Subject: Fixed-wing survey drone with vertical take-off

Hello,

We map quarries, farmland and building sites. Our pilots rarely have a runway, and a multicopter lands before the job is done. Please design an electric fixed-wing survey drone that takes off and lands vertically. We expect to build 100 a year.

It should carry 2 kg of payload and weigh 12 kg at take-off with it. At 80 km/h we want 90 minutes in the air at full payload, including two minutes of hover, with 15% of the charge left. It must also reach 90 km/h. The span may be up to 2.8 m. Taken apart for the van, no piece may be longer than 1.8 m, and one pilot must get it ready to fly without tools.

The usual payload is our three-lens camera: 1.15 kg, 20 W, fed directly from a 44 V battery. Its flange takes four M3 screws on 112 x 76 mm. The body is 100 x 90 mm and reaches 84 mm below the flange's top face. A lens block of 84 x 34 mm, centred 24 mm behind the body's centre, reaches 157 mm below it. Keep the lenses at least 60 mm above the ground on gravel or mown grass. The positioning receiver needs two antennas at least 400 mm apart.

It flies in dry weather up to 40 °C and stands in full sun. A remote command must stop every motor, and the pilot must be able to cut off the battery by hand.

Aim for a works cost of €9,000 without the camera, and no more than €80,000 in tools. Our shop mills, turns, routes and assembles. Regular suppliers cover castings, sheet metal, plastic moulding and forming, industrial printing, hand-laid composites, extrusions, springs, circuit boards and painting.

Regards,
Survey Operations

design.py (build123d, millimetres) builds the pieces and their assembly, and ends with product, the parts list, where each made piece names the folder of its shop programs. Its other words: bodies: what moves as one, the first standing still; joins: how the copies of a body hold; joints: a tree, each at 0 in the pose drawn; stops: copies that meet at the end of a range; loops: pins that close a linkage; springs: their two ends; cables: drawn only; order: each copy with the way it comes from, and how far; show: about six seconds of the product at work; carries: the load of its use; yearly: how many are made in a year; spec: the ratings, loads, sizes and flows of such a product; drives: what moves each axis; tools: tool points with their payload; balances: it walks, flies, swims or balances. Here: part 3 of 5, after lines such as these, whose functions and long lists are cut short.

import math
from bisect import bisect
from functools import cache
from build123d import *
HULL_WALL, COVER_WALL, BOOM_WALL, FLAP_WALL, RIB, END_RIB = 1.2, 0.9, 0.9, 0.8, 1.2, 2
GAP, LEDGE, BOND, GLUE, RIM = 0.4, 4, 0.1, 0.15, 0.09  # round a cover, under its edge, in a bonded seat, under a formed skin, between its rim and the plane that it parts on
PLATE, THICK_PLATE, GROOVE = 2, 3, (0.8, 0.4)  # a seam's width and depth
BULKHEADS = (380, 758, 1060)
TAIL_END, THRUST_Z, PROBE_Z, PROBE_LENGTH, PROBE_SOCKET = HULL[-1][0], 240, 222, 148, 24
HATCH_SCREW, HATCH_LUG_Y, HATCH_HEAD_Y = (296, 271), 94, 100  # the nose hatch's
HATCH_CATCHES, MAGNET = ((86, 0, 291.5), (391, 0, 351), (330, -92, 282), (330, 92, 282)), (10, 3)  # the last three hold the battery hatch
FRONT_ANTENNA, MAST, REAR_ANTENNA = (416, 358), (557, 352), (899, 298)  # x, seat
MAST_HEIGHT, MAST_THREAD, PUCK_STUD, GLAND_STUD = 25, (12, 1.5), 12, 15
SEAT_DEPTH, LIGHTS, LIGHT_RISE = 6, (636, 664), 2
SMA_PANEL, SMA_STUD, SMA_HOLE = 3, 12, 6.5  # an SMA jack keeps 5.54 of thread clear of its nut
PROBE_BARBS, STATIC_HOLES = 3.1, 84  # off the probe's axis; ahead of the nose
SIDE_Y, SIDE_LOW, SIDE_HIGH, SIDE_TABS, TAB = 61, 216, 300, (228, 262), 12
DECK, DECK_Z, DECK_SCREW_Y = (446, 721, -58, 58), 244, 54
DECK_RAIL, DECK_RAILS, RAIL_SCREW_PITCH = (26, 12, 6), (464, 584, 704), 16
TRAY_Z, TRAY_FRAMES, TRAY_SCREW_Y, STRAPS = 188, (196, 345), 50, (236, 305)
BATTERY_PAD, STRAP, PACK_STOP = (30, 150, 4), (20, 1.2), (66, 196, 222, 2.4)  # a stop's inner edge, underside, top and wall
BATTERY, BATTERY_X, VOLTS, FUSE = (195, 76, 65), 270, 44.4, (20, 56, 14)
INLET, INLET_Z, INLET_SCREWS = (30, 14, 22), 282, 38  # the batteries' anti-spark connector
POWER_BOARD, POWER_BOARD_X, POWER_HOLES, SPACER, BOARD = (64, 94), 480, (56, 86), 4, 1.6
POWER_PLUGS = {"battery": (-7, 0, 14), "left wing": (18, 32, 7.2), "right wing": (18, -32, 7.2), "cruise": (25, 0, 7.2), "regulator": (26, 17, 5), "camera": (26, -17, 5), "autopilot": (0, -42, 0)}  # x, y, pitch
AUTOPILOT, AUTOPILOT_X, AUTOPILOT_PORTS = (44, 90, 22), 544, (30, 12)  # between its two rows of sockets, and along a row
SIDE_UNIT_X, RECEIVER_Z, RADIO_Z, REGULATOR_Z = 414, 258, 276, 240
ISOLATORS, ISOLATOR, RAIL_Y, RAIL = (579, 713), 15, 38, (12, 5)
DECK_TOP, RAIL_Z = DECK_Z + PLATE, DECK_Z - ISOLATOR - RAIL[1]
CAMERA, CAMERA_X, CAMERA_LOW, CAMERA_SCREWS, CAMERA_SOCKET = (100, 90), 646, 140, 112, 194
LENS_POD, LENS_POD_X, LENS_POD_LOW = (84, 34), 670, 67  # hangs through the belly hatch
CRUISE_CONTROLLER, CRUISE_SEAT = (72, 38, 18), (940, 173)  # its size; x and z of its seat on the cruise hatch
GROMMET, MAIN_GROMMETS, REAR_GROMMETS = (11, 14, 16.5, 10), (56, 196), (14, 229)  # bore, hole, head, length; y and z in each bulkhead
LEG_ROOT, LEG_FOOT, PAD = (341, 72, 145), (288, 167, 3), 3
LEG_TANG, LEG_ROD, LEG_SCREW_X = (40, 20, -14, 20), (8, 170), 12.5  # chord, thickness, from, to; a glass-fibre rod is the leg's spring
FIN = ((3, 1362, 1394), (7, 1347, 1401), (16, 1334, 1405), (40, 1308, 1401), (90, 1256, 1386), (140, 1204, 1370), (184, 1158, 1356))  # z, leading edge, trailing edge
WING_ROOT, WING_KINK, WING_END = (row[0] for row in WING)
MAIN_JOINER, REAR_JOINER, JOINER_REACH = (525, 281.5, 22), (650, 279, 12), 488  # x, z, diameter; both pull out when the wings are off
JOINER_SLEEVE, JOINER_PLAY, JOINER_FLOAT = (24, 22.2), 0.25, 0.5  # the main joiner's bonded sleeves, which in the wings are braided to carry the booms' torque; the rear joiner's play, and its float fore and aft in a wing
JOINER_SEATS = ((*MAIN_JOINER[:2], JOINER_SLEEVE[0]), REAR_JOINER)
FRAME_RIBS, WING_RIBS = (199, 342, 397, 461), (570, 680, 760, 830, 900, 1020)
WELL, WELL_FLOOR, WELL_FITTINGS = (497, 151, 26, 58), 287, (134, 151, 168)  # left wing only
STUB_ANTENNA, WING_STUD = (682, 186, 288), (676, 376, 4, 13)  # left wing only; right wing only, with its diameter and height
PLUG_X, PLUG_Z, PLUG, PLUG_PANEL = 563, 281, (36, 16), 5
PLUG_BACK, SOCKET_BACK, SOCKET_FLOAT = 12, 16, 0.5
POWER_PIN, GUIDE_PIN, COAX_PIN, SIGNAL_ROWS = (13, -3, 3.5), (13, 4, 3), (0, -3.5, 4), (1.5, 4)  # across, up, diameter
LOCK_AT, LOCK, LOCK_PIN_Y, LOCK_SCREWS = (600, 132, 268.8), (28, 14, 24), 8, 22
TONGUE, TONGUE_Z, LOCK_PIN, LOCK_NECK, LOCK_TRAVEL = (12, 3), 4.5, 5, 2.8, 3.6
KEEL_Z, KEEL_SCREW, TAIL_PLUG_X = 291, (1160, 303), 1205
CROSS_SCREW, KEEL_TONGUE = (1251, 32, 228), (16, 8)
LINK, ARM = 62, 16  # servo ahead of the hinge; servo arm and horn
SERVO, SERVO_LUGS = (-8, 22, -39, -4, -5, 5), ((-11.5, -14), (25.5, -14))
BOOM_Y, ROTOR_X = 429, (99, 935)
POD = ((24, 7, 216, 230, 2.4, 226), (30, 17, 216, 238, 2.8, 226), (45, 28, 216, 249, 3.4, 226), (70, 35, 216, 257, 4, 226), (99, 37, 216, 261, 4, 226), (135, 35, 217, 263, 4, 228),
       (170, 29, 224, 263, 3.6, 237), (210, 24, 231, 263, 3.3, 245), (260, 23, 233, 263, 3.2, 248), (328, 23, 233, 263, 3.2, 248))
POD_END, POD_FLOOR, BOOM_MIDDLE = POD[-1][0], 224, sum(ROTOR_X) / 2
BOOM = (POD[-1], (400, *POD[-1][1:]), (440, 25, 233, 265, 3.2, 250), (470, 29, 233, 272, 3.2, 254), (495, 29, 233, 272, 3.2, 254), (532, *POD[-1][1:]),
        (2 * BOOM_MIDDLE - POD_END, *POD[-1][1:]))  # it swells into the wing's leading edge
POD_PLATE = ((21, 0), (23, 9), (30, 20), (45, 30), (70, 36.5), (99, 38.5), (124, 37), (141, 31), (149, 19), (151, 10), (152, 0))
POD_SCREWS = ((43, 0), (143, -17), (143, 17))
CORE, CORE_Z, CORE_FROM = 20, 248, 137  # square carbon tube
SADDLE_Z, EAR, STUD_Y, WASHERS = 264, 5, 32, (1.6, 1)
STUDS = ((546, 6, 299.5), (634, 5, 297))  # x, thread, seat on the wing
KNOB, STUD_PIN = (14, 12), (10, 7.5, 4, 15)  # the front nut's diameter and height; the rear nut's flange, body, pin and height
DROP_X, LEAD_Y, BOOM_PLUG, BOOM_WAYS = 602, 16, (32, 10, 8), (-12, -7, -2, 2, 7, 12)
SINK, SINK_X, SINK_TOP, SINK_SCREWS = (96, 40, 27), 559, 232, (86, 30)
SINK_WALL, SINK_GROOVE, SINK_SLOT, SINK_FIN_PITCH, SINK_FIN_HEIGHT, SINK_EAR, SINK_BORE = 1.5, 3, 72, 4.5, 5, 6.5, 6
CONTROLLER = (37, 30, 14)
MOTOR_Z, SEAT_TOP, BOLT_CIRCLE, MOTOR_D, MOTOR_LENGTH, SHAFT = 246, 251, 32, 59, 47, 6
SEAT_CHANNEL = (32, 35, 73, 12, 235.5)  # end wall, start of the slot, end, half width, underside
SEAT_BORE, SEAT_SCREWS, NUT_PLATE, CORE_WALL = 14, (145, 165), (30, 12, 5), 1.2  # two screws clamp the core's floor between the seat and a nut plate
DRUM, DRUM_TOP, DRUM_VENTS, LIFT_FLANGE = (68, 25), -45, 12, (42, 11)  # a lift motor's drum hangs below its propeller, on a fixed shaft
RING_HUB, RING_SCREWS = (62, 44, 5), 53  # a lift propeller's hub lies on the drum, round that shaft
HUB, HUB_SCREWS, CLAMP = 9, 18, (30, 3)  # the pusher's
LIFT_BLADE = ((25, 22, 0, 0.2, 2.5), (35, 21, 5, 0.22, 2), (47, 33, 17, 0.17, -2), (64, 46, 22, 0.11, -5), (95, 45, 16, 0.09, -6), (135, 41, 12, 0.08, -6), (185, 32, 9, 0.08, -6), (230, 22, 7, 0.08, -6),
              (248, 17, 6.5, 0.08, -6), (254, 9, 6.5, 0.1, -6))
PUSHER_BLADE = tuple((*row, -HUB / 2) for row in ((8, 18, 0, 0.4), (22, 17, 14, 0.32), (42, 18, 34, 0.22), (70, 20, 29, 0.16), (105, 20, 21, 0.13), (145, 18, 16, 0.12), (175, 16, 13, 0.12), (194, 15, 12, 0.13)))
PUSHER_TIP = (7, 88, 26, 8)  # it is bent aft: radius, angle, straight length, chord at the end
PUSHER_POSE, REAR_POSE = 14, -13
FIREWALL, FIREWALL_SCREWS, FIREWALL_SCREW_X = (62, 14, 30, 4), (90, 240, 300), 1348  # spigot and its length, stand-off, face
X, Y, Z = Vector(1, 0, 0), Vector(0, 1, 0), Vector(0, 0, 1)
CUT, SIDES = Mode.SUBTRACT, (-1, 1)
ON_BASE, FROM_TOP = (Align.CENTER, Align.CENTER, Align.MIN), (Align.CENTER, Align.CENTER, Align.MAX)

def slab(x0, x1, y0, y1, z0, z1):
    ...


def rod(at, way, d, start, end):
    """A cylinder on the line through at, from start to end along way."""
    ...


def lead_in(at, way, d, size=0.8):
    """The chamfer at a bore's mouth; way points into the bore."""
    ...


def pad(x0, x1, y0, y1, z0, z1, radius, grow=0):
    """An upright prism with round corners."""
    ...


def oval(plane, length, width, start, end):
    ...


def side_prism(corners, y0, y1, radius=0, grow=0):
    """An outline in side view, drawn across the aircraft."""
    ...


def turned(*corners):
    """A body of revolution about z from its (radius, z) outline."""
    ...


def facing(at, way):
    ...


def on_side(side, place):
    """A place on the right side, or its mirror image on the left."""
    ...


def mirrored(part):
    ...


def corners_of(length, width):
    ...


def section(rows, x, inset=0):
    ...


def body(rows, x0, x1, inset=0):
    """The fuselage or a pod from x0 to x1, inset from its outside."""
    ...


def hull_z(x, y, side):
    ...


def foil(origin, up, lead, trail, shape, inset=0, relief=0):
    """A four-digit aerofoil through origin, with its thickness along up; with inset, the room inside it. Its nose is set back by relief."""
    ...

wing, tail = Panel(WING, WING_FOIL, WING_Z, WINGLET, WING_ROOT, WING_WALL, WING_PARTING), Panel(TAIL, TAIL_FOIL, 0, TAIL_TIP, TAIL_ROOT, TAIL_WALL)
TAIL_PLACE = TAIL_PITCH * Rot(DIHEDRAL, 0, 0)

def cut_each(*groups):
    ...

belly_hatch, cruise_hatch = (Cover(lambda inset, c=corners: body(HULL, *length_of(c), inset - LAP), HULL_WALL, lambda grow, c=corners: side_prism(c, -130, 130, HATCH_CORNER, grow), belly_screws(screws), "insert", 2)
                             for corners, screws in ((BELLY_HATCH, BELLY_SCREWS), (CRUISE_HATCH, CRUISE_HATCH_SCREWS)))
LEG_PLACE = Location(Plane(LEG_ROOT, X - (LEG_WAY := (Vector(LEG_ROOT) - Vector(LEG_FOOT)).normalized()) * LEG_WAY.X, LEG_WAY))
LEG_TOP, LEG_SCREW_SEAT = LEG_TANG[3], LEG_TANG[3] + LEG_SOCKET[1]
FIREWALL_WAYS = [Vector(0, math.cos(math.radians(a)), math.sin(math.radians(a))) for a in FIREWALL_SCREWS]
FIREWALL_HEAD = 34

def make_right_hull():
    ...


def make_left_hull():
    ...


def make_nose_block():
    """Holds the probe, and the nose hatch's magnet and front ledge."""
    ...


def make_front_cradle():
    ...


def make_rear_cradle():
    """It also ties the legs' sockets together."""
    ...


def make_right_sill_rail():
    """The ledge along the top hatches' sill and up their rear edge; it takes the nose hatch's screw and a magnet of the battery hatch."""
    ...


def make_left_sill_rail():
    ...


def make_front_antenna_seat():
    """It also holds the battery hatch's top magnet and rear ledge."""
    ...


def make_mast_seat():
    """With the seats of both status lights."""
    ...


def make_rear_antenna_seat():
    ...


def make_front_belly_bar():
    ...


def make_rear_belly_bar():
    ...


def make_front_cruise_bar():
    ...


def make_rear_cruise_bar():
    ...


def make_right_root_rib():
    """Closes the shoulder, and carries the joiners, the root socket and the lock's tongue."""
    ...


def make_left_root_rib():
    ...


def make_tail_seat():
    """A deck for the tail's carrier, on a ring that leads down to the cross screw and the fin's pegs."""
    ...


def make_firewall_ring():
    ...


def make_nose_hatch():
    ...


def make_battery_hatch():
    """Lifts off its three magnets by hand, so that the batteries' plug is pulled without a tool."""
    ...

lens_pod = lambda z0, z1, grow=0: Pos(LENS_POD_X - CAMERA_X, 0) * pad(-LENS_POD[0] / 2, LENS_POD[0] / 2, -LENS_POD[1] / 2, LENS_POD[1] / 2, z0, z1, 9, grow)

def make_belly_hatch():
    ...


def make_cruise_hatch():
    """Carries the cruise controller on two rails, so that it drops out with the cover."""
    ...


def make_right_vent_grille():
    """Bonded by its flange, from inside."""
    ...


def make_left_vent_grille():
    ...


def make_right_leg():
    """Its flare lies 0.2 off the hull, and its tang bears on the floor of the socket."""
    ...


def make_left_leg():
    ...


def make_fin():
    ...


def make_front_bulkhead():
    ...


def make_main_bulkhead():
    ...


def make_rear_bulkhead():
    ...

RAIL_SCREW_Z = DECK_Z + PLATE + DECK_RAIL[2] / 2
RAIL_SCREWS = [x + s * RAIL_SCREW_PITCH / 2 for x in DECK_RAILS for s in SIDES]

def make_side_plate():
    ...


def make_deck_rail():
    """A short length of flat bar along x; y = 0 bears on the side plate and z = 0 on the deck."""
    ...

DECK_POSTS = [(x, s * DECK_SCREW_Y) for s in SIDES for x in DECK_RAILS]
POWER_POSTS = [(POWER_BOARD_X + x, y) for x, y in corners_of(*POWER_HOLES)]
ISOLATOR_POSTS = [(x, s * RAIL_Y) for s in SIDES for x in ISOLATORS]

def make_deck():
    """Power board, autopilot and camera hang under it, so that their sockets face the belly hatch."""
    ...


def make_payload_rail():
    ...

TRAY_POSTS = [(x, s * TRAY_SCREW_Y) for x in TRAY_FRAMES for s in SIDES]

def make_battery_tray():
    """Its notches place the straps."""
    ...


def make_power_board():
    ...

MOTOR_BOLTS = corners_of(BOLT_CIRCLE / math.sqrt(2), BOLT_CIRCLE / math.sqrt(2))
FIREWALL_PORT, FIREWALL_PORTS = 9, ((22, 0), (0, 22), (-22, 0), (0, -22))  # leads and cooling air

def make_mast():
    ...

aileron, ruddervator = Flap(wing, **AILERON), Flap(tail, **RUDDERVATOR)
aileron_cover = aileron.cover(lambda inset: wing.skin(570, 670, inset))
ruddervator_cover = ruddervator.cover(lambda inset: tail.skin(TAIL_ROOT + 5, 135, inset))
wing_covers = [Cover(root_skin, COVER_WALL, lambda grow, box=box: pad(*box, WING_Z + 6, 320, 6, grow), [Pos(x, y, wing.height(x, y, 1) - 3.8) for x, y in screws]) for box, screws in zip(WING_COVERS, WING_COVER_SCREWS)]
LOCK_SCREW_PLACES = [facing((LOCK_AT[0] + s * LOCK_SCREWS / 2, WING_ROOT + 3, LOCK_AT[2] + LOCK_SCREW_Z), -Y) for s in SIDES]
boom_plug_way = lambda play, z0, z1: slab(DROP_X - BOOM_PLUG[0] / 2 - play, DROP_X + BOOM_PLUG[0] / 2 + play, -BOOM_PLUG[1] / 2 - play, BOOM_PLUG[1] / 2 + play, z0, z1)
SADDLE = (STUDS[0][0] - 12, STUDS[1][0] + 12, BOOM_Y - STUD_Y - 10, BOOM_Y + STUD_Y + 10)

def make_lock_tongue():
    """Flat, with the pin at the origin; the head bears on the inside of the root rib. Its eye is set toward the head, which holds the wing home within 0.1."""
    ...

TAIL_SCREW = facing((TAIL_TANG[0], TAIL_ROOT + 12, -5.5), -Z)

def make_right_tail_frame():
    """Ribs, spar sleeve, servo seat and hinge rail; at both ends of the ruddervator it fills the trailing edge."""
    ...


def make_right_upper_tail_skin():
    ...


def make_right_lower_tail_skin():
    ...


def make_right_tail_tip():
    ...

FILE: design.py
@cache
def make_right_tail_servo_cover():
    return ruddervator_cover.lid(holes=ruddervator.arm_slot())


def make_left_tail_frame():
    return mirrored(make_right_tail_frame())


def make_left_upper_tail_skin():
    return mirrored(make_right_upper_tail_skin())


def make_left_lower_tail_skin():
    return mirrored(make_right_lower_tail_skin())


def make_left_tail_tip():
    return mirrored(make_right_tail_tip())


def make_left_tail_servo_cover():
    return mirrored(make_right_tail_servo_cover())


# ---------------------------------------------------------------- booms, about their own centre plane

core_way = lambda x0, x1: slab(x0, x1, -CORE / 2 - BOND, CORE / 2 + BOND, CORE_Z - CORE / 2 - BOND, CORE_Z + CORE / 2 + BOND)
boom_frame = lambda x, thick: slab(x - thick / 2, x + thick / 2, -40, 40, 210, 280).cut(*(oval(Plane((x, s * LEAD_Y, CORE_Z), Z, X), 15, 8.5, -thick, thick) for s in SIDES))
SINK_POSTS = [(SINK_X + x, y) for x, y in corners_of(*SINK_SCREWS)]


def make_boom_pod():
    x = ROTOR_X[0]
    with BuildPart() as room:
        add(body(POD, 36, POD_END + 1, BOOM_WALL))
        cut_each([slab(0, 176, -50, 50, 200, POD_FLOOR + 2)], [boom_frame(176, 6), boom_frame(250, 4), boom_frame(POD_END, 12)])
        add([rod((x, 0, SEAT_TOP), Z, 21, 0, 15) - rod((x, 0, SEAT_TOP), Z, 17, -1, 16), *(rod((*p, POD_FLOOR), Z, 6.5, 0, 9) for p in POD_SCREWS)], mode=CUT)
    with BuildPart() as pod:
        add(body(POD, POD[0][0], POD_END))
        cut_each([slab(0, 200, -50, 50, 200, POD_FLOOR)], [room.part], [core_way(CORE_FROM, POD_END + 1), pad(55, 138, -31, 31, 215, POD_FLOOR + 3, 24)])
        add([pad(130, SEAT_SCREWS[0] + 4, -SEAT_CHANNEL[3] - 0.5, SEAT_CHANNEL[3] + 0.5, 215, POD_FLOOR + 3, 1), rod((SEAT_SCREWS[1], 0, POD_FLOOR), Z, 7, -5, 5)], mode=CUT)  # ways of the seat and its screws
        add([rod((x + a, b, SEAT_TOP), Z, 9, 0.5, 15) for a, b in MOTOR_BOLTS] + [rod((*p, POD_FLOOR), Z, 2.3, -1, 7.5) for p in POD_SCREWS], mode=CUT)
    return pod.part


def make_boom_middle():
    """One piece serves both sides, so it has a socket's seat, and room for the swept wing, either way."""
    x0, x1 = BOOM[0][0], BOOM[-1][0]
    arm = lambda inset, more: Solid.make_loft([section(BOOM, x0 - more + (x1 - x0 + 2 * more) * k / 30, inset) for k in range(31)])
    wings = lambda gap: [Pos(-gap, -BOOM_Y, -gap) * wing.skin(BOOM_Y - 50, BOOM_Y + 50), Pos(-gap, BOOM_Y, -gap) * wing.skin(BOOM_Y - 50, BOOM_Y + 50).mirror(Plane.XZ)]
    seat = lambda half, z: slab(DROP_X - BOOM_PLUG[0] / 2 - 2, DROP_X + BOOM_PLUG[0] / 2 + 2, -half, half, z, SADDLE_Z)
    with BuildPart() as room:
        add(arm(BOOM_WALL, 1))
        cut_each(*([tool] for tool in wings(GAP + BOOM_WALL)), [seat(30, SADDLE_Z - BOOM_PLUG[2] - 1.5)])
        add([boom_frame(x0, 12), boom_frame(430, 4), boom_frame(x1, 12), *(boom_frame(x, 10) for x, *_ in STUDS), *(rod((*p, SINK_TOP), Z, 6.5, 0, 8.5) for p in SINK_POSTS)], mode=CUT)
    with BuildPart() as middle:
        add(arm(0, 0))
        cut_each(*([tool] for tool in wings(GAP)))
        add([Pos(0, -BOOM_Y) * pad(*SADDLE, SADDLE_Z - EAR, SADDLE_Z, 10), seat(LEAD_Y + BOOM_PLUG[1] / 2 + 1.5, CORE_Z + 4)])
        add(pad(SINK_X - SINK[0] / 2, SINK_X + SINK[0] / 2, -SINK[1] / 2, SINK[1] / 2, SINK_TOP, SINK_TOP + 12, 6))
        cut_each([room.part], [core_way(x0 - 1, x1 + 1)])
        add([rod((x, s * STUD_Y, 0), Z, d + 2 + BOND, 250, 270) for x, d, _ in STUDS for s in SIDES] + [rod((*p, SINK_TOP), Z, 2.3, -1, 7.5) for p in SINK_POSTS], mode=CUT)
        add([pad(a, b, s * 14.6 - 4, s * 14.6 + 4, SINK_TOP - 1, 243, 3) for a, b in ((522, 539), (553, 595)) for s in SIDES], mode=CUT)  # ways of the leads
        add([Pos(0, s * LEAD_Y) * boom_plug_way(play, z, 270) for play, z in ((BOND, SADDLE_Z - BOOM_PLUG[2]), (-1.5, CORE_Z + 4)) for s in SIDES], mode=CUT)
    return middle.part


def make_pod_plate():
    with BuildPart() as plate:
        with BuildSketch():
            with BuildLine():
                for k in range(0, len(POD_PLATE) - 1, 2):
                    for s in SIDES:
                        ThreePointArc(*[(x, s * y) for x, y in POD_PLATE[k:k + 3]])
            make_face()
            with Locations((ROTOR_X[0], 0)):
                Circle(LIFT_FLANGE[0] / 2 + 4, mode=CUT)
            with Locations(*POD_SCREWS):
                Circle(1.6, mode=CUT)
        extrude(amount=THICK_PLATE)
    return plate.part


SEAT_HOLES = [(x - ROTOR_X[0], 0) for x in SEAT_SCREWS]


def seat_outline():
    """The motor seat from above, about the rotor's axis: a square head, and the channel that takes the core."""
    head, (_, _, end, half, _) = BOLT_CIRCLE / math.sqrt(8) + 5, SEAT_CHANNEL
    with BuildSketch() as outline:
        Polygon((-head, -head), (head, -head), (head + 10, -half), (end, -half), (end, half), (head + 10, half), (head, head), (-head, head), align=None)
        fillet([v for v in outline.vertices() if v.X < end], 5)
    return outline.sketch


def seat_slot():
    return pad(SEAT_CHANNEL[1], SEAT_CHANNEL[2] + 10, -CORE / 2 - BOND / 2, CORE / 2 + BOND / 2, CORE_Z - CORE / 2 - MOTOR_Z, 20, 3)


def make_motor_seat():
    """z = 0 is the face that the motor bears on."""
    wall, *_, low = SEAT_CHANNEL
    with BuildPart() as seat:
        extrude(Pos(0, 0, low - MOTOR_Z) * seat_outline(), SEAT_TOP - low, dir=Z)
        add(slab(-30, wall, -30, 30, -20, 0), mode=CUT)
        add(seat_slot(), mode=CUT)
        with Locations((0, 0, SEAT_TOP - MOTOR_Z)):
            Hole(SEAT_BORE / 2)
            with Locations(MOTOR_BOLTS):
                Hole(2.25)
            with Locations(SEAT_HOLES):
                Hole(1.7)
    return seat.part


def make_nut_plate():
    """Bonded on the core's floor, inside its end."""
    with BuildPart() as plate:
        Box(*NUT_PLATE, align=ON_BASE)
        with Locations([(x - sum(SEAT_SCREWS) / 2, 0, NUT_PLATE[2]) for x in SEAT_SCREWS]):
            Hole(1.5)
    return plate.part


def sink_outline():
    with BuildSketch() as outline:
        RectangleRounded(*SINK[:2], 6)
    return outline.sketch


def sink_pocket():
    length, width, _ = SINK
    with BuildSketch() as outline:
        Rectangle(length - 2 * SINK_WALL, width - 2 * SINK_WALL)
        with Locations(corners_of(length, width)):
            Rectangle(20, 20, mode=CUT)
        fillet(outline.vertices(), 3.5)
    return outline.sketch


SINK_SLOTS = [k * SINK_FIN_PITCH for k in range(-3, 4)]
SINK_FLOOR = SINK_FIN_HEIGHT + SINK_WALL - SINK[2]

def make_controller_tray():
    """z = 0 is its rim; the controllers lie on its finned floor."""
    length, width, high = SINK
    with BuildPart() as tray:
        extrude(sink_outline(), -high, dir=Z)
        extrude(sink_pocket(), SINK_FLOOR, dir=Z, mode=CUT)
        with BuildSketch(Plane.XY.offset(-high)):
            with Locations([(0, y) for y in SINK_SLOTS]):
                SlotCenterToCenter(SINK_SLOT, SINK_GROOVE)
        extrude(amount=SINK_FIN_HEIGHT, mode=CUT)
        with Locations(Plane.XY.offset(-high).reverse()):
            with Locations(corners_of(*SINK_SCREWS)):
                CounterBoreHole(1.6, SINK_BORE / 2, high - SINK_EAR)
    return tray.part


HUB_HOLES = [(s * HUB_SCREWS / 2, 0) for s in SIDES]
RING_HOLES = corners_of(RING_SCREWS / math.sqrt(2), RING_SCREWS / math.sqrt(2))
KNOB_THREAD, PIN_THREAD = (STUDS[0][1], 9.6), (STUDS[1][1], 7.7)  # diameter and depth of the hole


def knob_outline():
    """From the foot to the start of the dome."""
    r, high = KNOB[0] / 2, KNOB[1]
    return [(r - 1, 0), (r, 1.2), (r, high - r)]


def make_boom_knob():
    """The front boom bolt's nut."""
    (r, z), (d, deep) = knob_outline()[-1], KNOB_THREAD
    with BuildPart() as knob:
        with BuildSketch(Plane.XZ):
            with BuildLine():
                Polyline((0, z + r), (0, deep), (d / 2, deep), (d / 2, 0), *knob_outline())
                RadiusArc((r, z), (0, z + r), -r)
            make_face()
        revolve(axis=Axis.Z)
    return knob.part


def stud_pin_outline():
    flange, waist, pin, high = STUD_PIN
    return [(flange / 2, 0), (flange / 2, 1.2), (waist / 2, 2.2), (waist / 2, 8.3), (pin / 2, 10), (pin / 2, high - 0.8), (pin / 2 - 0.8, high)]


def make_boom_pin():
    """The rear boom bolt's nut."""
    d, deep = PIN_THREAD
    return turned((0, deep), (d / 2, deep), (d / 2, 0), *stud_pin_outline(), (0, STUD_PIN[3]))


def clamp_outline():
    r, thick = CLAMP[0] / 2, CLAMP[1]
    return [(SHAFT / 2, 0), (r, 0), (r, 0.5 - thick), (r - 0.5, -thick), (SHAFT / 2, -thick)]


def make_pusher_clamp():
    with BuildPart() as clamp:
        add(turned(*clamp_outline()))
        with Locations(HUB_HOLES):
            Hole(1.7)
    return clamp.part


# ---------------------------------------------------------------- bought parts

def tube(outer, inner, length, lead=0):
    with BuildPart() as piece:
        Cylinder(outer / 2, length, align=ON_BASE)
        if lead:
            chamfer(piece.edges().filter_by(GeomType.CIRCLE), lead)
        Cylinder(inner / 2, length, align=ON_BASE, mode=CUT)
    return piece.part


def make_boom_core():
    with BuildPart() as core:
        with BuildSketch():
            RectangleRounded(CORE, CORE, 1.5)
            Rectangle(CORE - 2 * CORE_WALL, CORE - 2 * CORE_WALL, mode=CUT)
        extrude(amount=2 * (BOOM_MIDDLE - CORE_FROM))
        add([rod((0, 0, BOOM_MIDDLE - CORE_FROM + s * (BOOM_MIDDLE - x)), -Y, 3.4, 0, CORE) for x in SEAT_SCREWS for s in SIDES], mode=CUT)
    return core.part


def screw(d, length, kind="cap"):
    """ISO 4762 cap, ISO 7380 button, or a pan-head tapping screw."""
    r, (head, high) = d / 2, {"cap": ({3: 5.5, 4: 7, 5: 8.5, 6: 10}.get(d), d), "button": (1.9 * d, 0.55 * d), "tapping": (1.9 * d, 0.83 * d)}[kind]
    tip = [(0, -length), (0.1 * d, -length), (r, 0.8 * d - length)] if kind == "tapping" else [(0, -length), (0.38 * d, -length), (r, 0.12 * d - length)]
    top = {"cap": [(r, 0), (head / 2, 0), (head / 2, 0.9 * high), (0.45 * head, high)]}.get(kind, [(r, 0), (head / 2, 0), (head / 2, 0.3 * high), (0.3 * head, high)])
    with BuildPart() as piece:
        add(turned(*tip, *top, (0, high)))
        with BuildSketch(Plane.XY.offset(high)):
            RegularPolygon(0.36 * d, 6)
        extrude(amount=-0.4 * d, mode=CUT)
    return piece.part


def make_thumb_screw():
    """Knurled M3x12, turned by hand; z = 0 is the foot of the collar that holds its head clear of the hull."""
    with BuildPart() as piece:
        add(turned((0, -12), (1.14, -12), (1.5, -11.64), (1.5, 0), (3, 0), (3, 5), (5.5, 5), (6, 5.5), (6, 7), (5.5, 7.5), (0, 7.5)))
        with PolarLocations(6, 24, 7.5):
            add(rod((0, 0, 0), Z, 0.8, 4, 9), mode=CUT)
    return piece.part


def nut(d, flats, high):
    with BuildPart() as piece:
        with BuildSketch():
            RegularPolygon(flats / 2, 6, major_radius=False)
            Circle(d / 2, mode=CUT)
        extrude(amount=high)
    return piece.part


def insert(d, length):
    return turned((d / 2, 0), (d / 2 + 0.5, 0), (d / 2 + 0.5, -length), (d / 2, -length))


def sleeve(d, length):
    """Takes a bolt's preload off the plastic."""
    return tube(d + 2, d + 0.2, length)


def dowel(d, length):
    return turned((0, 0), (0.4 * d, 0), (d / 2, 0.1 * d), (d / 2, length - 0.1 * d), (0.4 * d, length), (0, length))


def cased(length, width, high, sockets=(), fins=0):
    """A cased unit on z = 0; each socket is (x, y, length, width) in its top."""
    with BuildPart() as case:
        with BuildSketch():
            RectangleRounded(length, width, 3)
        extrude(amount=high)
        chamfer(case.edges().group_by(Axis.Z)[-1], 0.8)
        cut_each([slab(x - a / 2, x + a / 2, y - b / 2, y + b / 2, high - 3, high + 1) for x, y, a, b in sockets],
                 [slab(-0.32 * length, 0.32 * length, y - 1, y + 1, high - 3, high + 1) for y in ((k - fins / 2 + 0.5) * 4 for k in range(fins))])
    return case.part


# Outrunners
LIFT_STACK, CRUISE_STACK, LIFT_BEARINGS, BEARINGS = (DRUM_TOP - 22.5, DRUM_TOP - 10.5), (-31, -16), (DRUM_TOP - 6, DRUM_TOP - 20), (-9, -37)
LIFT_IRON, CRUISE_IRON = (30, 20.5, 18), (25, 14.5, 9.5)  # radii of the teeth, the yoke and the bore
CRUISE_RING, BELL_SPIGOT = (-35, -10, 2), (3, 1.5)  # ends and wall of the steel ring behind the cruise motor's magnets; length and wall of the bell's spigot in it


def make_lift_motor_base():
    """Flange, hollow fixed shaft, and the cup that carries the stator."""
    r, thick, top, end = LIFT_FLANGE[0] / 2, LIFT_FLANGE[1], DRUM_TOP, DRUM_TOP - DRUM[1]
    with BuildPart() as base:
        add(turned((12, 0), (r, 0), (r, -thick), (10, -thick - 1), (10, top + 2), (8.5, top + 1), (8.5, top - 1), (7.5, top - 1), (7.5, top - 20), (8.5, top - 20), (8.5, end + 2), (16.5, end + 2),
                   (16.5, LIFT_STACK[1]), (LIFT_IRON[2], LIFT_STACK[1]), (LIFT_IRON[2], end), (5.5, end), (5.5, top + 3), (8, top + 6), (8, 2 - thick), (12, 3 - thick)))
        add([rod((x, y, 0), Z, 4, -9, 1) for x, y in MOTOR_BOLTS], mode=CUT)
    return base.part


def make_lift_motor_bell():
    """The drum's vented top, and the hub that runs on the bearings."""
    r = DRUM[0] / 2
    with BuildPart() as bell:
        add(Pos(0, 0, DRUM_TOP) * turned((10.8, 0), (r - 3, 0), (r, -5), (r, -8), (r - 1.5, -8), (r - 3, -6), (23.5, -6), (22, -2), (13.5, -2), (13.5, -20), (12, -20), (12, -15), (11, -15), (11, -6), (12, -6), (12, -1), (10.8, -1)))
        with PolarLocations(0, DRUM_VENTS):
            add(pad(r - 9, r + 3, -3.5, 3.5, DRUM_TOP - 6.5, DRUM_TOP - 1.5, 1.5), mode=CUT)
        add([rod((x, y, DRUM_TOP), Z, 3, -7, 1) for x, y in RING_HOLES], mode=CUT)
    return bell.part


def make_lift_motor_ring():
    return Pos(0, 0, DRUM_TOP - DRUM[1]) * tube(DRUM[0], DRUM[0] - 3, DRUM[1] - 8)


def make_motor_base():
    with BuildPart() as base:
        add(turned((6, 0), (21, 0), (27, -6), (27, -8), (9.5, -8), (9.5, -37), (6.5, -37), (6.5, -32), (5.5, -32), (5.5, -9), (6.5, -9), (6.5, -4), (6, -4)))
        add([rod((x, y, 0), Z, 4, -9, 1) for x, y in MOTOR_BOLTS] + [rod((x, y, 0), Z, 8, -9, 1) for x, y in FIREWALL_PORTS], mode=CUT)
    return base.part


def motor_stator(stack, iron):
    r, yoke, bore = iron
    with BuildPart() as stator:
        with BuildSketch(Plane.XY.offset(stack[0])):
            Circle(r)
            Circle(r - 1.2, mode=CUT)
            with PolarLocations(r - 0.6, 24, 7.5):
                Rectangle(2.4, 1.4, mode=CUT)
            with PolarLocations((r + yoke - 1.5) / 2, 24):
                Rectangle(r - yoke - 0.1, 2)
            Circle(yoke)
            Circle(bore, mode=CUT)
        extrude(amount=stack[1] - stack[0])
    return stator.part


def motor_windings(stack, iron):
    r, yoke, _ = iron
    with BuildPart() as coil:
        with BuildSketch(Plane.YZ.offset(yoke + 0.7)):
            with Locations((0, sum(stack) / 2)):
                RectangleRounded(round(yoke / 3.8, 1), stack[1] - stack[0] + 5, 1.5)
                Rectangle(2, stack[1] - stack[0], mode=CUT)
        extrude(amount=r - yoke - 2.5)
    with BuildPart() as windings:
        with PolarLocations(0, 24):
            add(coil.part)
        add(Pos(0, 0, stack[1] + 2) * tube(2 * yoke + 9, 2 * yoke + 3, 2))
    return windings.part


def motor_bearing(bore, outside):
    """Shielded, 5 wide: 686 or 6802."""
    a, b = bore / 2, outside / 2
    return turned((a, 0), (a + 1.1, 0), (a + 1.1, 0.4), (b - 1.1, 0.4), (b - 1.1, 0), (b, 0), (b, 5), (b - 1.1, 5), (b - 1.1, 4.6), (a + 1.1, 4.6), (a + 1.1, 5), (a, 5))


def make_cruise_motor_ring():
    """Carries the magnets, and closes their flux."""
    r, (seat, rim, wall) = MOTOR_D / 2, CRUISE_RING
    return turned((r - wall, seat), (r, seat), (r, rim), (r - wall, rim))


def make_motor_bell():
    r, (seat, _, wall), (length, thick) = MOTOR_D / 2, CRUISE_RING, BELL_SPIGOT
    spigot = ((r - wall - thick, seat + length), (r - wall, seat + length), (r - wall, seat), (r, seat))
    with BuildPart() as bell:
        add(turned(*spigot, (r, -37), (r - 4, -41), (14, -42), (14, -MOTOR_LENGTH), (SHAFT / 2, -MOTOR_LENGTH), (SHAFT / 2, -37.1), (4, -37.1), (4, -38.5), (r - wall - thick, -38.5)))
        with PolarLocations(20, 8):
            add(rod((0, 0, 0), Z, 9, -45, -37), mode=CUT)
        add([rod((s * HUB_SCREWS / 2, 0, 0), Z, 3, -MOTOR_LENGTH, -38) for s in SIDES], mode=CUT)
    return bell.part


def motor_magnets(stack, iron):
    with BuildPart() as magnets:
        with BuildSketch(Plane.XY.offset(stack[0])):
            Circle(iron[0] + 2.5)
            Circle(iron[0] + 0.4, mode=CUT)
            with PolarLocations(iron[0] + 0.8, 28):
                Rectangle(2.4, 1, mode=CUT)
        extrude(amount=stack[1] - stack[0])
    return magnets.part


def make_motor_shaft():
    """With the collar that retains it; its end pilots the propeller and the clamp."""
    r, end = SHAFT / 2, -MOTOR_LENGTH - HUB - CLAMP[1]
    return turned((0, -1), (4.2, -1), (4.2, -3.9), (r - 0.02, -3.9), (r - 0.02, -37.1), (r, -37.1), (r, -MOTOR_LENGTH), (r - 0.03, -MOTOR_LENGTH), (r - 0.03, end + 0.5), (r - 0.5, end), (0, end))


def blade_section(r, chord, angle, thick, z):
    return Pos(r, 0, z) * Rot(angle, 0, 0) * Rot(0, 0, -90) * foil((0, 0, 0), Z, -0.4 * chord, 0.6 * chord, (thick, 0.03 * (r > 40), 0))


def make_lift_propeller():
    """Anticlockwise seen from +z, which is the way it pulls; z = 0 lies on the drum."""
    outside, bore, thick = RING_HUB
    with BuildPart() as prop:
        with PolarLocations(0, 2):
            add(Solid.make_loft([blade_section(*row) for row in LIFT_BLADE]))
        Cylinder(DRUM[0] / 2 + 0.2, 10, align=FROM_TOP, mode=CUT)
        add(tube(outside, bore, thick))
        with Locations([(x, y, thick) for x, y in RING_HOLES]):
            Hole(1.6)
    return prop.part


def make_pusher_propeller():
    """Clockwise seen from +z, which is the way it pushes the aircraft; z = 0 bears on the motor."""
    (r, chord, angle, thick, z), (radius, bend, straight, end) = PUSHER_BLADE[-1], PUSHER_TIP
    about = lambda turn: Pos(r, 0, z - radius) * Rot(0, turn, 0) * Pos(-r, 0, radius - z)
    tip = [about(bend * k / 4) * blade_section(*PUSHER_BLADE[-1]) for k in range(5)]
    tip += [about(bend) * blade_section(r + straight * f, chord + (end - chord) * f * f, angle, thick, z) for f in (0.2, 0.5, 0.8, 1)]
    with BuildPart() as prop:
        with PolarLocations(0, 2):
            add([Solid.make_loft([blade_section(*row) for row in PUSHER_BLADE]), Solid.make_loft(tip)])
        Cylinder(14, HUB, align=FROM_TOP)
        Hole(SHAFT / 2)
        with Locations(HUB_HOLES):
            Hole(1.6)
        mirror(about=Plane.XZ, mode=Mode.REPLACE)
    return prop.part


def make_servo_case():
    with BuildPart() as case:
        add(slab(*SERVO))
        chamfer(case.edges().filter_by(Axis.Y), 0.8)
        add([slab(x - 3.5, x + 3.5, y - 4, y + 4, -1, 1) for x, y in SERVO_LUGS])
        add([rod((x, y, 0), Z, 2.4, -2, 2) for x, y in SERVO_LUGS] + [rod((0, 0, 0), Y, 6.1, -12, 0)], mode=CUT)
    return case.part


def make_servo_arm():
    """The splined output and its arm."""
    with BuildPart() as arm:
        with BuildSketch(Plane.XZ):
            Circle(4)
            Polygon((-3.5, 0), (-2.6, -ARM), (2.6, -ARM), (3.5, 0), align=None)
            with Locations((0, -ARM)):
                Circle(2.6)
                Circle(1.05, mode=CUT)
        extrude(amount=PLATE / 2, both=True)
        add([rod((0, 0, 0), Y, 6, -11.9, 0), rod((0, 0, 0), Y, 7.6, -3.9, 0)])
    return arm.part


CLEVIS = 18


def make_clevis():
    """Its pin lies on y; the rod screws in from +x."""
    with BuildPart() as clevis:
        add([rod((0, 0, 0), Y, 4.6, -2.4, 2.4), slab(0, 12, -2.4, 2.4, -2.1, 2.1), rod((0, 0, 0), X, 4, 11, CLEVIS)])
        add([slab(-4, 10, -PLATE / 2 - 0.1, PLATE / 2 + 0.1, -4, 4), rod((0, 0, 0), Y, 2, -3, 3), rod((0, 0, 0), X, 2, 9, CLEVIS)], mode=CUT)
    return clevis.part


pairs = lambda x, *rest: [(s * x, *rest) for s in SIDES]
PLUG_PINS = [*pairs(*POWER_PIN), COAX_PIN, *((x, y, 1) for x in range(-7, 8, 2) for y in SIGNAL_ROWS)]
BOOM_PINS = [*((x, 0, 3) for x in BOOM_WAYS if abs(x) > 2), *((x, y, 1) for x in (-2, 0, 2) for y in (0, 2.5))]
INLET_PINS = [(s * POWER_PLUGS["battery"][2] / 2, 0, d) for s, d in zip(SIDES, (8, 7))]
TAIL_PINS = [(x, y, 1) for x in (-6, -2, 2, 6) for y in (-1.5, 1.5)]


def connector(length, width, deep, pins, male, reach=5, play=0.1, radius=0):
    """One half of a mating pair; z = 0 is the mating face."""
    with BuildPart() as half:
        Box(length, width, deep, align=FROM_TOP)
        if radius:
            fillet(half.edges().filter_by(Axis.Z), radius)
        if male:
            add([rod((x, y, 0), Z, d, -1, reach) for x, y, d in pins])
        else:
            add([rod((x, -y, 0), Z, d + play, -reach - 0.5, 1) for x, y, d in pins], mode=CUT)
    return half.part


def make_root_plug():
    """Two tapered guide pins lead its contacts."""
    r = GUIDE_PIN[2] / 2
    with BuildPart() as plug:
        Box(PLUG[0] + 4, PLUG[1] + 4, 2, align=FROM_TOP)
        add(connector(*PLUG, PLUG_BACK, PLUG_PINS, True, 7))
        with Locations(pairs(*GUIDE_PIN[:2])):
            add(turned((0, -1), (r, -1), (r, 8), (r - 1, 10), (0, 10)))
    return plug.part


def make_root_socket():
    """Floats in its window, between its flange and two snap arms, and follows the plug's guide pins."""
    end, tip, root = PLUG[0] / 2, -PLUG_PANEL - BOND, 2 - SOCKET_BACK
    with BuildPart() as socket:
        add(connector(*PLUG, SOCKET_BACK, PLUG_PINS, False, 7))
        add(slab(-end - 2, end + 2, -PLUG[1] / 2 - 2, PLUG[1] / 2 + 2, -2, 0) - slab(-end, end, -PLUG[1] / 2, PLUG[1] / 2, -3, 1))
        for s in SIDES:
            add(slab(s * (end - 2.6), s * (end + 1), -4, 4, root, tip + 1), mode=CUT)
            add(side_prism([(s * x, z) for x, z in ((end - 1.2, root), (end, root), (end, tip - 4), (end + SOCKET_FLOAT + 0.8, tip), (end - 1.2, tip))], -3, 3))
        add([tool for x, y, d in pairs(*GUIDE_PIN) for tool in (rod((x, -y, 0), Z, d + 0.04, -10.5, 1), lead_in((x, -y, 0), -Z, d))], mode=CUT)
    return socket.part


def make_battery_inlet():
    """Panel half of the anti-spark connector, with tapped ears; its unequal pins key it."""
    with BuildPart() as inlet:
        add(connector(*INLET, INLET_PINS, True, 12, radius=5))
        add(pad(-INLET_SCREWS / 2 - 4, INLET_SCREWS / 2 + 4, -INLET[1] / 2, INLET[1] / 2, -5, 0, 3))
        add([rod((s * INLET_SCREWS / 2, 0, 0), Z, 3, -6, 1) for s in SIDES], mode=CUT)
    return inlet.part


def make_probe():
    """Pitot-static: the bore from the tip leads to one barb, and a ring of side holes by a jacket round it to the other."""
    with BuildPart() as probe:
        add(turned((0, PROBE_LENGTH), (4, PROBE_LENGTH), (6, PROBE_LENGTH - 6), (7.5, 18), (7, 14), (8, 12), (8, 0), (6, 0), (6, -PROBE_SOCKET), (0, -PROBE_SOCKET)))
        add([rod((s * PROBE_BARBS, 0, -PROBE_SOCKET), Z, 3.4, -8, 1) for s in SIDES])
        add([rod((0, 0, 0), Z, 3, -16, PROBE_LENGTH + 1), rod((0, 0, -14), X, 1.6, 0, PROBE_BARBS), Pos(0, 0, -8) * tube(7.6, 5, STATIC_HOLES + 10)], mode=CUT)
        add([rod((s * PROBE_BARBS, 0, 0), Z, 2, -PROBE_SOCKET - 9, top) for s, top in zip(SIDES, (-6, -12))], mode=CUT)
        with PolarLocations(0, 4, 45):
            add(rod((0, 0, STATIC_HOLES), X, 1, 3, 9), mode=CUT)
    return probe.part


def helical_antenna(base, top, high):
    return turned((0, -SMA_STUD), (3, -SMA_STUD), (3, 0), (base / 2 + 1, 0), (base / 2 + 1, 4), (base / 2, 6), (top / 2, high - 3), (top / 2 - 2.5, high), (0, high))


def make_satellite_puck():
    with BuildPart() as puck:
        with BuildSketch(Plane.XZ):
            with BuildLine():
                Polyline((3, 33), (0, 33), (0, -PUCK_STUD), (6, -PUCK_STUD), (6, 0), (11, 0), (13, 5), (13, 12), (34, 16))
                ThreePointArc((34, 16), (40, 22), (35, 28))
                ThreePointArc((35, 28), (18, 31.8), (3, 33))
            make_face()
        revolve(axis=Axis.Z)
    return puck.part


def make_stub_antenna():
    """z = 0 is the wing's seat; its SMA coupling stands clear of the jack's nut."""
    with BuildPart() as stub:
        add(turned((0, SMA_STUD - SMA_PANEL), (3, SMA_STUD - SMA_PANEL), (3, 3.5), (6.5, 3.5), (6.5, 32), (5, 35), (0, 35)))
        add(rod((0, 0, 28), (-0.5, 1, 0), 11, 0, 21))
    return stub.part


def make_antenna_jack():
    """SMA bulkhead jack for a crimped lead; z = 0 is its shoulder."""
    with BuildPart() as jack:
        add(Pos(0, 0, -2) * nut(3, 8, 2))
        add(turned((0, -6), (2, -6), (2, 0), (3, 0), (3, SMA_STUD), (0, SMA_STUD)))
    return jack.part


def make_gland():
    with BuildPart() as gland:
        add(nut(6, 15, 5))
        add(turned((3, -GLAND_STUD), (6, -GLAND_STUD), (6, 5), (7, 5), (7, 14), (5, 17), (3, 17)))
    return gland.part


def make_grommet():
    """Nylon snap bush with four barbed fingers; z = 0 is the middle of the panel."""
    (bore, hole, head), half = (d / 2 for d in GROMMET[:3]), THICK_PLATE / 2
    top, shank = half + 1.5, hole - 0.05
    end = top - GROMMET[3]
    with BuildPart() as bush:
        add(turned((bore + 0.5, top), (head, top), (head, half), (shank, half), (shank, -half), (hole + 0.4, -half), (hole - 0.5, end), (bore, end), (bore, top - 0.5)))
        with PolarLocations(0, 2, angular_range=180):
            add(slab(-head, head, -0.75, 0.75, end, half), mode=CUT)
    return bush.part


def make_lock_nut():
    """ISO 10511 M3, with its nylon ring."""
    with BuildPart() as locking:
        add(nut(3, 5.5, 2.4))
        add(turned((1.5, 2.4), (2.6, 2.4), (2.2, 4), (1.5, 4)))
    return locking.part


def make_camera():
    """Oblique survey camera, whose three lenses look ahead, down and astern; z = 0 is the top of its flange."""
    low = LENS_POD_LOW - RAIL_Z
    with BuildPart() as camera:
        add(lens_pod(low, CAMERA_LOW - RAIL_Z + 10))
        fillet(camera.edges().group_by(Axis.Z)[0], 5)
        add(pad(-CAMERA[0] / 2, CAMERA[0] / 2, -CAMERA[1] / 2, CAMERA[1] / 2, CAMERA_LOW - RAIL_Z, -3, 12))
        add(pad(-CAMERA_SCREWS / 2 - 6, CAMERA_SCREWS / 2 + 6, -CAMERA[1] / 2, CAMERA[1] / 2, -3, 0, 4))
        add([rod((x, y, 0), Z, 3.4, -4, 1) for x, y in corners_of(CAMERA_SCREWS, 2 * RAIL_Y)], mode=CUT)
        add(slab(-CAMERA[0] / 2 - 1, 3 - CAMERA[0] / 2, -5, 24, CAMERA_SOCKET - RAIL_Z - 4, CAMERA_SOCKET - RAIL_Z + 4), mode=CUT)  # supply and trigger
        add([rod((LENS_POD_X - CAMERA_X + 25 * k, 0, low), Z, 21, -1, 4) for k in (-1, 0, 1)], mode=CUT)
    return camera.part


def make_isolator():
    """Rubber bobbin with an M3 stud above and an M3 socket below; z = 0 is its top."""
    return turned((0, 7), (1.5, 7), (1.5, 0), (7, 0), (7, -2), (5.5, -7.5), (7, -13), (7, -ISOLATOR), (1.5, -ISOLATOR), (1.5, 6 - ISOLATOR), (0, 6 - ISOLATOR))


def make_strap():
    width, high = 2 * BATTERY[1] + 1, BATTERY[2] + BATTERY_PAD[2] + PLATE
    with BuildPart() as strap:
        with BuildSketch(Plane.YZ):
            with Locations((0, high / 2)):
                RectangleRounded(width + 2 * STRAP[1], high + 2 * STRAP[1], 1.5)
                Rectangle(width, high, mode=CUT)
        extrude(amount=STRAP[0] / 2, both=True)
    return strap.part


def make_battery_pad():
    """Foam that keeps the packs off the tray's screws."""
    with BuildPart() as foam:
        Box(*BATTERY_PAD, align=ON_BASE)
        add([rod((0, s * TRAY_SCREW_Y, 0), Z, 6, 0, 1.7) for s in SIDES], mode=CUT)
    return foam.part


def make_arming_button():
    return turned((0, -14), (4, -14), (4, 0), (6, 0), (6, 2), (4, 3), (4, 6), (3, 6.5), (0, 6.5))


def make_service_socket():
    return turned((0, -14), (4, -14), (4, 0), (6, 0), (6, 5), (5, 6), (3, 6), (3, 1), (0, 1))


def make_status_light():
    return turned((0, -10), (4, -10), (4, 0), (6.5, 0), (6, 1.5), (3.5, 3), (0, 3))


# ---------------------------------------------------------------- places of the copies: left before right, front before rear

both = lambda place: [on_side(s, place) for s in SIDES]
turned_round = lambda at: [Pos(at[0], s * at[1], at[2]) * Rot(0, 0, 90 - 90 * s) for s in SIDES]
sided = lambda places: [on_side(s, p) for s in SIDES for p in places]
TAILS, WING_SKINS, TAIL_SKINS = both(TAIL_PLACE), both(wing.parting), both(TAIL_PLACE * tail.parting)
rib_places = lambda k: [Plane.XZ.offset(y).location for y in (WING_RIBS[k] - PLATE, -WING_RIBS[k])]
FLAPS = [(flap, s, on_side(s, base * flap.place), base) for flap, base in ((aileron, Location()), (ruddervator, TAIL_PLACE)) for s in SIDES]
on_flaps = lambda x, y, z: [hinge * Pos(x, s * (flap.horn + y), z) for flap, s, hinge, _ in FLAPS]
SERVO_SCREWS = [hinge * facing((x - LINK, s * (flap.horn + y), -1), -Z) for flap, s, hinge, _ in FLAPS for x, y in SERVO_LUGS]
SERVO_COVER_HEADS = [on_side(s, base * head) for flap, s, _, base in FLAPS for head in (aileron_cover if flap is aileron else ruddervator_cover).heads]
CLEVISES = [place for ends in zip(on_flaps(-LINK, 0, -ARM), (p * Rot(0, 0, 180) for p in on_flaps(0, 0, -ARM))) for place in ends]
CLEVIS_PINS = [p * facing((0, -2.5, 0), Y) for p in CLEVISES]
WIRES = [hinge * facing((0, s * flap.wire[0], 0), Y * s) for flap, s, hinge, _ in FLAPS]
WING_COVER_HEADS = sided([head for cover in wing_covers for head in cover.heads])
BOOMS = [Pos(0, s * BOOM_Y, 0) for s in SIDES]
PODS = [*BOOMS, *(boom * Pos(2 * BOOM_MIDDLE, 0, 0) * Rot(0, 0, 180) for boom in BOOMS)]
LIFT_MOTORS = [pod * Pos(ROTOR_X[0], 0, MOTOR_Z) for pod in PODS]
CRUISE_MOTOR = Location(Plane((TAIL_END + FIREWALL[2], 0, THRUST_Z), Y, -X))
CRUISE_ROTOR = CRUISE_MOTOR * Rot(0, 0, -PUSHER_POSE)
LIFT_ROTORS = [motor * Rot(0, 0, REAR_POSE * (k > 1)) for k, motor in enumerate(LIFT_MOTORS)]
HUBS = [*(rotor * Pos(0, 0, DRUM_TOP) for rotor in LIFT_ROTORS), CRUISE_ROTOR * Pos(0, 0, -MOTOR_LENGTH)]
ROTOR_SCREWS = [hub * Pos(x, y, RING_HUB[2]) for hub in HUBS[:4] for x, y in RING_HOLES]
PROPELLER_SCREWS = [HUBS[4] * facing((x, y, -HUB - CLAMP[1]), -Z) for x, y in HUB_HOLES]
MOTOR_SCREWS = [motor * Pos(x, y, SEAT_TOP - MOTOR_Z) for motor in LIFT_MOTORS for x, y in MOTOR_BOLTS]
CRUISE_SCREWS = [CRUISE_MOTOR * Pos(x, y, FIREWALL[3]) for x, y in MOTOR_BOLTS]
FIREWALL_HEADS = [facing(Vector(FIREWALL_SCREW_X, 0, THRUST_Z) + way * FIREWALL_HEAD, way) for way in FIREWALL_WAYS]
POD_HEADS = [pod * facing((*p, POD_FLOOR - THICK_PLATE), -Z) for pod in PODS for p in POD_SCREWS]
SEAT_HEADS = [pod * facing((x, 0, SEAT_CHANNEL[4]), -Z) for pod in PODS for x in SEAT_SCREWS]
BOOM_SOCKETS = turned_round((DROP_X, BOOM_Y - LEAD_Y, SADDLE_Z))
SINK_HEADS = [boom * facing((*p, SINK_TOP - SINK_EAR), -Z) for boom in BOOMS for p in SINK_POSTS]
CONTROLLERS = [boom * Pos(SINK_X + s * (CONTROLLER[0] + 1) / 2, 0, SINK_TOP + SINK_FLOOR) for boom in BOOMS for s in SIDES]
under_ear = lambda k, side, z=SADDLE_Z - EAR: both(facing((STUDS[k][0], BOOM_Y + side * STUD_Y, z), -Z))
ear_sleeves = lambda k: sided([Pos(STUDS[k][0], BOOM_Y + s * STUD_Y, SADDLE_Z - EAR) for s in SIDES])
on_stud = lambda k, lift=0: both(Pos(STUDS[k][0], BOOM_Y - STUD_Y, STUDS[k][2] + lift))
LOCKS = turned_round(LOCK_AT)
LOCK_HEADS = sided(LOCK_SCREW_PLACES)
LEGS = both(LEG_PLACE)
hatch_sides = lambda y: [facing((HATCH_SCREW[0], s * y, HATCH_SCREW[1]), Y * s) for s in SIDES]
HATCH_INSERTS = [*hatch_sides(HATCH_LUG_Y), *belly_hatch.screws, *cruise_hatch.screws]
RAIL_HEADS = [facing((x, s * (SIDE_Y + PLATE), RAIL_SCREW_Z), Y * s) for s in SIDES for x in RAIL_SCREWS]
DECK_HEADS = [facing((*p, DECK_Z), -Z) for p in DECK_POSTS]
BOARD_Z, DAMPER, TRAY_TOP = DECK_Z - SPACER, 4, TRAY_Z + PLATE
PACK_TOP = TRAY_TOP + BATTERY_PAD[2] + BATTERY[2]
POWER_PLACE, AUTOPILOT_PLACE = Pos(POWER_BOARD_X, 0, BOARD_Z) * Rot(180, 0, 0), Pos(AUTOPILOT_X, 0, DECK_Z - DAMPER) * Rot(180, 0, 0)
AUTOPILOT_SOCKETS = [(row * AUTOPILOT_PORTS[0] / 2, k * AUTOPILOT_PORTS[1], 4, 9) for row in SIDES for k in range(-3, 4)]
on_side_plate = lambda side, z: Location(Plane((SIDE_UNIT_X, side * SIDE_Y, z), X, Y * -side))
INLET_X, INLET_PLUG = BULKHEADS[0] + THICK_PLATE / 2, 24
INLET_HEADS = [facing((INLET_X - THICK_PLATE, s * INLET_SCREWS / 2, INLET_Z), -X) for s in SIDES]
CAMERA_HEADS = [facing((CAMERA_X + x, y, RAIL_Z - 3), -Z) for x, y in corners_of(CAMERA_SCREWS, 2 * RAIL_Y)]
FITTINGS = [Pos(WELL[0], -y, WELL_FLOOR + PLATE) for y in WELL_FITTINGS]
ANTENNAS = [Pos(x, 0, z) for x, z in (FRONT_ANTENNA, REAR_ANTENNA)]
TAIL_HEADS = both(TAIL_PLACE * TAIL_SCREW)
KEEL_INSERTS = [Pos(KEEL_SCREW[0], 0, KEEL_Z), facing((CROSS_SCREW[0], -KEEL_TONGUE[1] / 2, CROSS_SCREW[2]), -Y)]
STUB_PLACE = Pos(STUB_ANTENNA[0], -STUB_ANTENNA[1], STUB_ANTENNA[2])
root_plugs = lambda way: [Location(Plane((PLUG_X, s * WING_ROOT, PLUG_Z), X * s, Y * s * way)) for s in SIDES]
joiner = lambda x, z, d, bore, reach: facing((x, -reach, z), Y) * tube(d, bore, 2 * reach, 0.4)
AIRSPEED_X = 150


def copies(piece, places):
    return [place * piece for place in places]


if __name__ == "__main__":
    small_screw, m3_screw, m3_insert, lift_propeller = screw(2.2, 6.5, "tapping"), screw(3, 6, "button"), insert(3, 5.7), make_lift_propeller()
    assembly = Compound(children=[
        make_left_hull(),  # Left hull-1
        make_right_hull(),  # Right hull-1
        make_nose_block(),  # Nose block-1
        make_front_cradle(),  # Front cradle-1
        make_rear_cradle(),  # Rear cradle-1
        make_left_sill_rail(),  # Left sill rail-1
        make_right_sill_rail(),  # Right sill rail-1
        make_front_antenna_seat(),  # Front antenna seat-1
        make_mast_seat(),  # Mast seat-1
        make_rear_antenna_seat(),  # Rear antenna seat-1
        make_front_belly_bar(),  # Front belly bar-1
        make_rear_belly_bar(),  # Rear belly bar-1
        make_front_cruise_bar(),  # Front cruise bar-1
        make_rear_cruise_bar(),  # Rear cruise bar-1
        make_left_root_rib(),  # Left root rib-1
        make_right_root_rib(),  # Right root rib-1
        make_tail_seat(),  # Tail seat-1
        make_firewall_ring(),  # Firewall ring-1
        make_nose_hatch(),  # Nose hatch-1
        make_battery_hatch(),  # Battery hatch-1
        make_belly_hatch(),  # Belly hatch-1
        make_cruise_hatch(),  # Cruise hatch-1
        *copies(m3_insert, HATCH_INSERTS),  # Hatch insert
        *copies(Part() + rod((0, 0, 0), Z, MAGNET[0], 0, MAGNET[1]), [Pos(at) * Pos(0, 0, z) for at in HATCH_CATCHES for z in (-MAGNET[1], 0)]),  # Hatch magnet
        *copies(m3_screw, [*belly_hatch.heads, *cruise_hatch.heads]),  # Hatch screw
        *copies(make_thumb_screw(), hatch_sides(HATCH_HEAD_Y)),  # Hatch side screw
        make_left_vent_grille(),  # Left vent grille-1
        make_right_vent_grille(),  # Right vent grille-1
        LEGS[0] * make_left_leg(),  # Left leg-1
        LEGS[1] * make_right_leg(),  # Right leg-1
        *copies(Part() + rod((0, 0, 0), Z, LEG_ROD[0], -LEG_ROD[1], 0), [leg * Pos(0, 0, LEG_TOP - BOND) for leg in LEGS]),  # Leg rod

        *copies(insert(5, 10), [leg * Pos(LEG_SCREW_X, 0, LEG_TOP) for leg in LEGS]),  # Leg insert
        *copies(screw(5, 12), [leg * Pos(LEG_SCREW_X, 0, LEG_SCREW_SEAT) for leg in LEGS]),  # Leg screw
        make_fin(),  # Fin-1
        *copies(turned((0, 0), (5, 0), (4.2, -PAD), (0, -PAD)), [*both(Pos(LEG_FOOT)), Pos(sum(FIN[0][1:]) / 2 - 4, 0, PAD)]),  # Foot pad
        Plane.YZ.offset(BULKHEADS[0] - THICK_PLATE / 2).location * make_front_bulkhead(),  # Front bulkhead-1
        Plane.YZ.offset(BULKHEADS[1] - THICK_PLATE / 2).location * make_main_bulkhead(),  # Main bulkhead-1
        Plane.YZ.offset(BULKHEADS[2] - THICK_PLATE / 2).location * make_rear_bulkhead(),  # Rear bulkhead-1
        *copies(make_grommet(), [facing((x, s * y, z), X) for x, (y, z) in zip(BULKHEADS[1:], (MAIN_GROMMETS, REAR_GROMMETS)) for s in SIDES]),  # Grommet
        *copies(make_side_plate(), [Plane.XZ.offset(y).location for y in (SIDE_Y, -SIDE_Y - PLATE)]),  # Side plate
        *copies(make_deck_rail(), [Pos(x, s * SIDE_Y, DECK_TOP) * Rot(0, 0, 90 + 90 * s) for s in SIDES for x in DECK_RAILS]),  # Deck rail
        *copies(m3_screw, RAIL_HEADS),  # Rail screw
        joiner(*JOINER_SEATS[0], JOINER_SLEEVE[1], WING_ROOT - BOND),  # Centre joiner sleeve-1
        joiner(*MAIN_JOINER, MAIN_JOINER[2] - 2, JOINER_REACH),  # Main joiner-1
        joiner(*REAR_JOINER, REAR_JOINER[2] - 2, JOINER_REACH),  # Rear joiner-1
        *copies(make_lock_tongue(), [lock * Pos(0, 0, TONGUE_Z) for lock in LOCKS]),  # Lock tongue
        *copies(make_root_socket(), root_plugs(1)),  # Root socket
        Location(Plane((INLET_X, 0, INLET_Z), Y, -X)) * make_battery_inlet(),  # Battery inlet-1
        *copies(screw(3, 8, "button"), INLET_HEADS),  # Inlet screw
        Location(Plane((INLET_X, 0, INLET_Z), Y, X)) * connector(*INLET[:2], INLET_PLUG, INLET_PINS, False, 12, 0, 5),  # Battery plug-1

        Pos(0, 0, DECK_Z) * make_deck(),  # Deck-1
        *copies(m3_screw, DECK_HEADS),  # Deck screw
        POWER_PLACE * make_power_board(),  # Power board-1
        *copies(tube(6, 3.2, SPACER), [Pos(*p, BOARD_Z) for p in POWER_POSTS]),  # Board spacer
        *copies(screw(3, 12, "button"), [facing((*p, BOARD_Z - BOARD), -Z) for p in POWER_POSTS]),  # Board screw
        *copies(make_lock_nut(), [Pos(*p, DECK_TOP) for p in (*POWER_POSTS, *ISOLATOR_POSTS)]),  # Deck nut
        AUTOPILOT_PLACE * cased(*AUTOPILOT, AUTOPILOT_SOCKETS),  # Autopilot-1
        *copies(pad(-6, 6, -6, 6, 0, DAMPER, 1), [Pos(AUTOPILOT_X + x, y, DECK_Z - DAMPER) for x, y in corners_of(30, 72)]),  # Autopilot damper
        on_side_plate(1, RECEIVER_Z) * cased(50, 66, 16, [(17, -20, 4, 12), (17, 2, 6, 6), (-10, 22, 6, 6)]),  # RTK receiver-1
        on_side_plate(-1, RADIO_Z) * cased(55, 22, 12, [(-21, 0, 4, 11), (21, 0, 6, 6)]),  # Radio-1
        on_side_plate(-1, REGULATOR_Z) * cased(52, 22, 14, fins=4),  # Servo regulator-1
        *copies(make_isolator(), [Pos(*p, DECK_Z) for p in ISOLATOR_POSTS]),  # Isolator
        *copies(make_payload_rail(), [Pos(sum(ISOLATORS) / 2, s * RAIL_Y, RAIL_Z) for s in SIDES]),  # Payload rail
        *copies(screw(3, 10, "button"), [facing((*p, RAIL_Z), -Z) for p in ISOLATOR_POSTS]),  # Isolator screw
        Pos(CAMERA_X, 0, RAIL_Z) * make_camera(),  # Survey camera-1
        *copies(screw(3, 8), CAMERA_HEADS),  # Camera screw
        Pos(0, 0, TRAY_Z) * make_battery_tray(),  # Battery tray-1
        *copies(m3_insert, [Pos(*p, TRAY_Z) for p in TRAY_POSTS]),  # Tray insert
        *copies(screw(3, 8, "button"), [Pos(*p, TRAY_TOP) for p in TRAY_POSTS]),  # Tray screw
        *copies(make_battery_pad(), [Pos(x, 0, TRAY_TOP) for x in TRAY_FRAMES]),  # Battery pad
        *copies(cased(*BATTERY), [Pos(BATTERY_X, s * (BATTERY[1] + 1) / 2, TRAY_TOP + BATTERY_PAD[2]) for s in SIDES]),  # Battery
        *copies(make_strap(), [Pos(x, 0, TRAY_Z) for x in STRAPS]),  # Battery strap
        Pos(BATTERY_X, 0, PACK_TOP) * cased(*FUSE, [(0, s * 18, 8, 8) for s in SIDES]),  # Main fuse-1
        Pos(AIRSPEED_X, 0, TRAY_TOP) * cased(30, 22, 12, [(8, 0, 4, 9), *((-8, s * PROBE_BARBS, 5.2, 5.2) for s in SIDES)]),  # Airspeed sensor-1
        Location(Plane((0, 0, PROBE_Z), Y, -X)) * make_probe(),  # Airspeed probe-1
        ANTENNAS[0] * helical_antenna(21, 16, 86),  # Front antenna-1
        ANTENNAS[1] * helical_antenna(24, 19, 68),  # Rear antenna-1
        *copies(nut(6, 10, 3), [*(p * facing((0, 0, -SMA_PANEL), -Z) for p in ANTENNAS), STUB_PLACE]),  # Antenna nut
        Pos(MAST[0], 0, MAST[1]) * make_mast(),  # Mast-1
        facing((MAST[0], 0, MAST[1] - SEAT_DEPTH), -Z) * make_gland(),  # Mast gland-1
        Pos(MAST[0], 0, MAST[1] + MAST_HEIGHT) * make_satellite_puck(),  # Satellite puck-1
        *copies(make_status_light(), [Pos(x, 0, hull_z(x, 0, 1) + LIGHT_RISE) for x in LIGHTS]),  # Status light

        Pos(CRUISE_SEAT[0], 0, CRUISE_SEAT[1]) * cased(*CRUISE_CONTROLLER, fins=8),  # Cruise controller-1
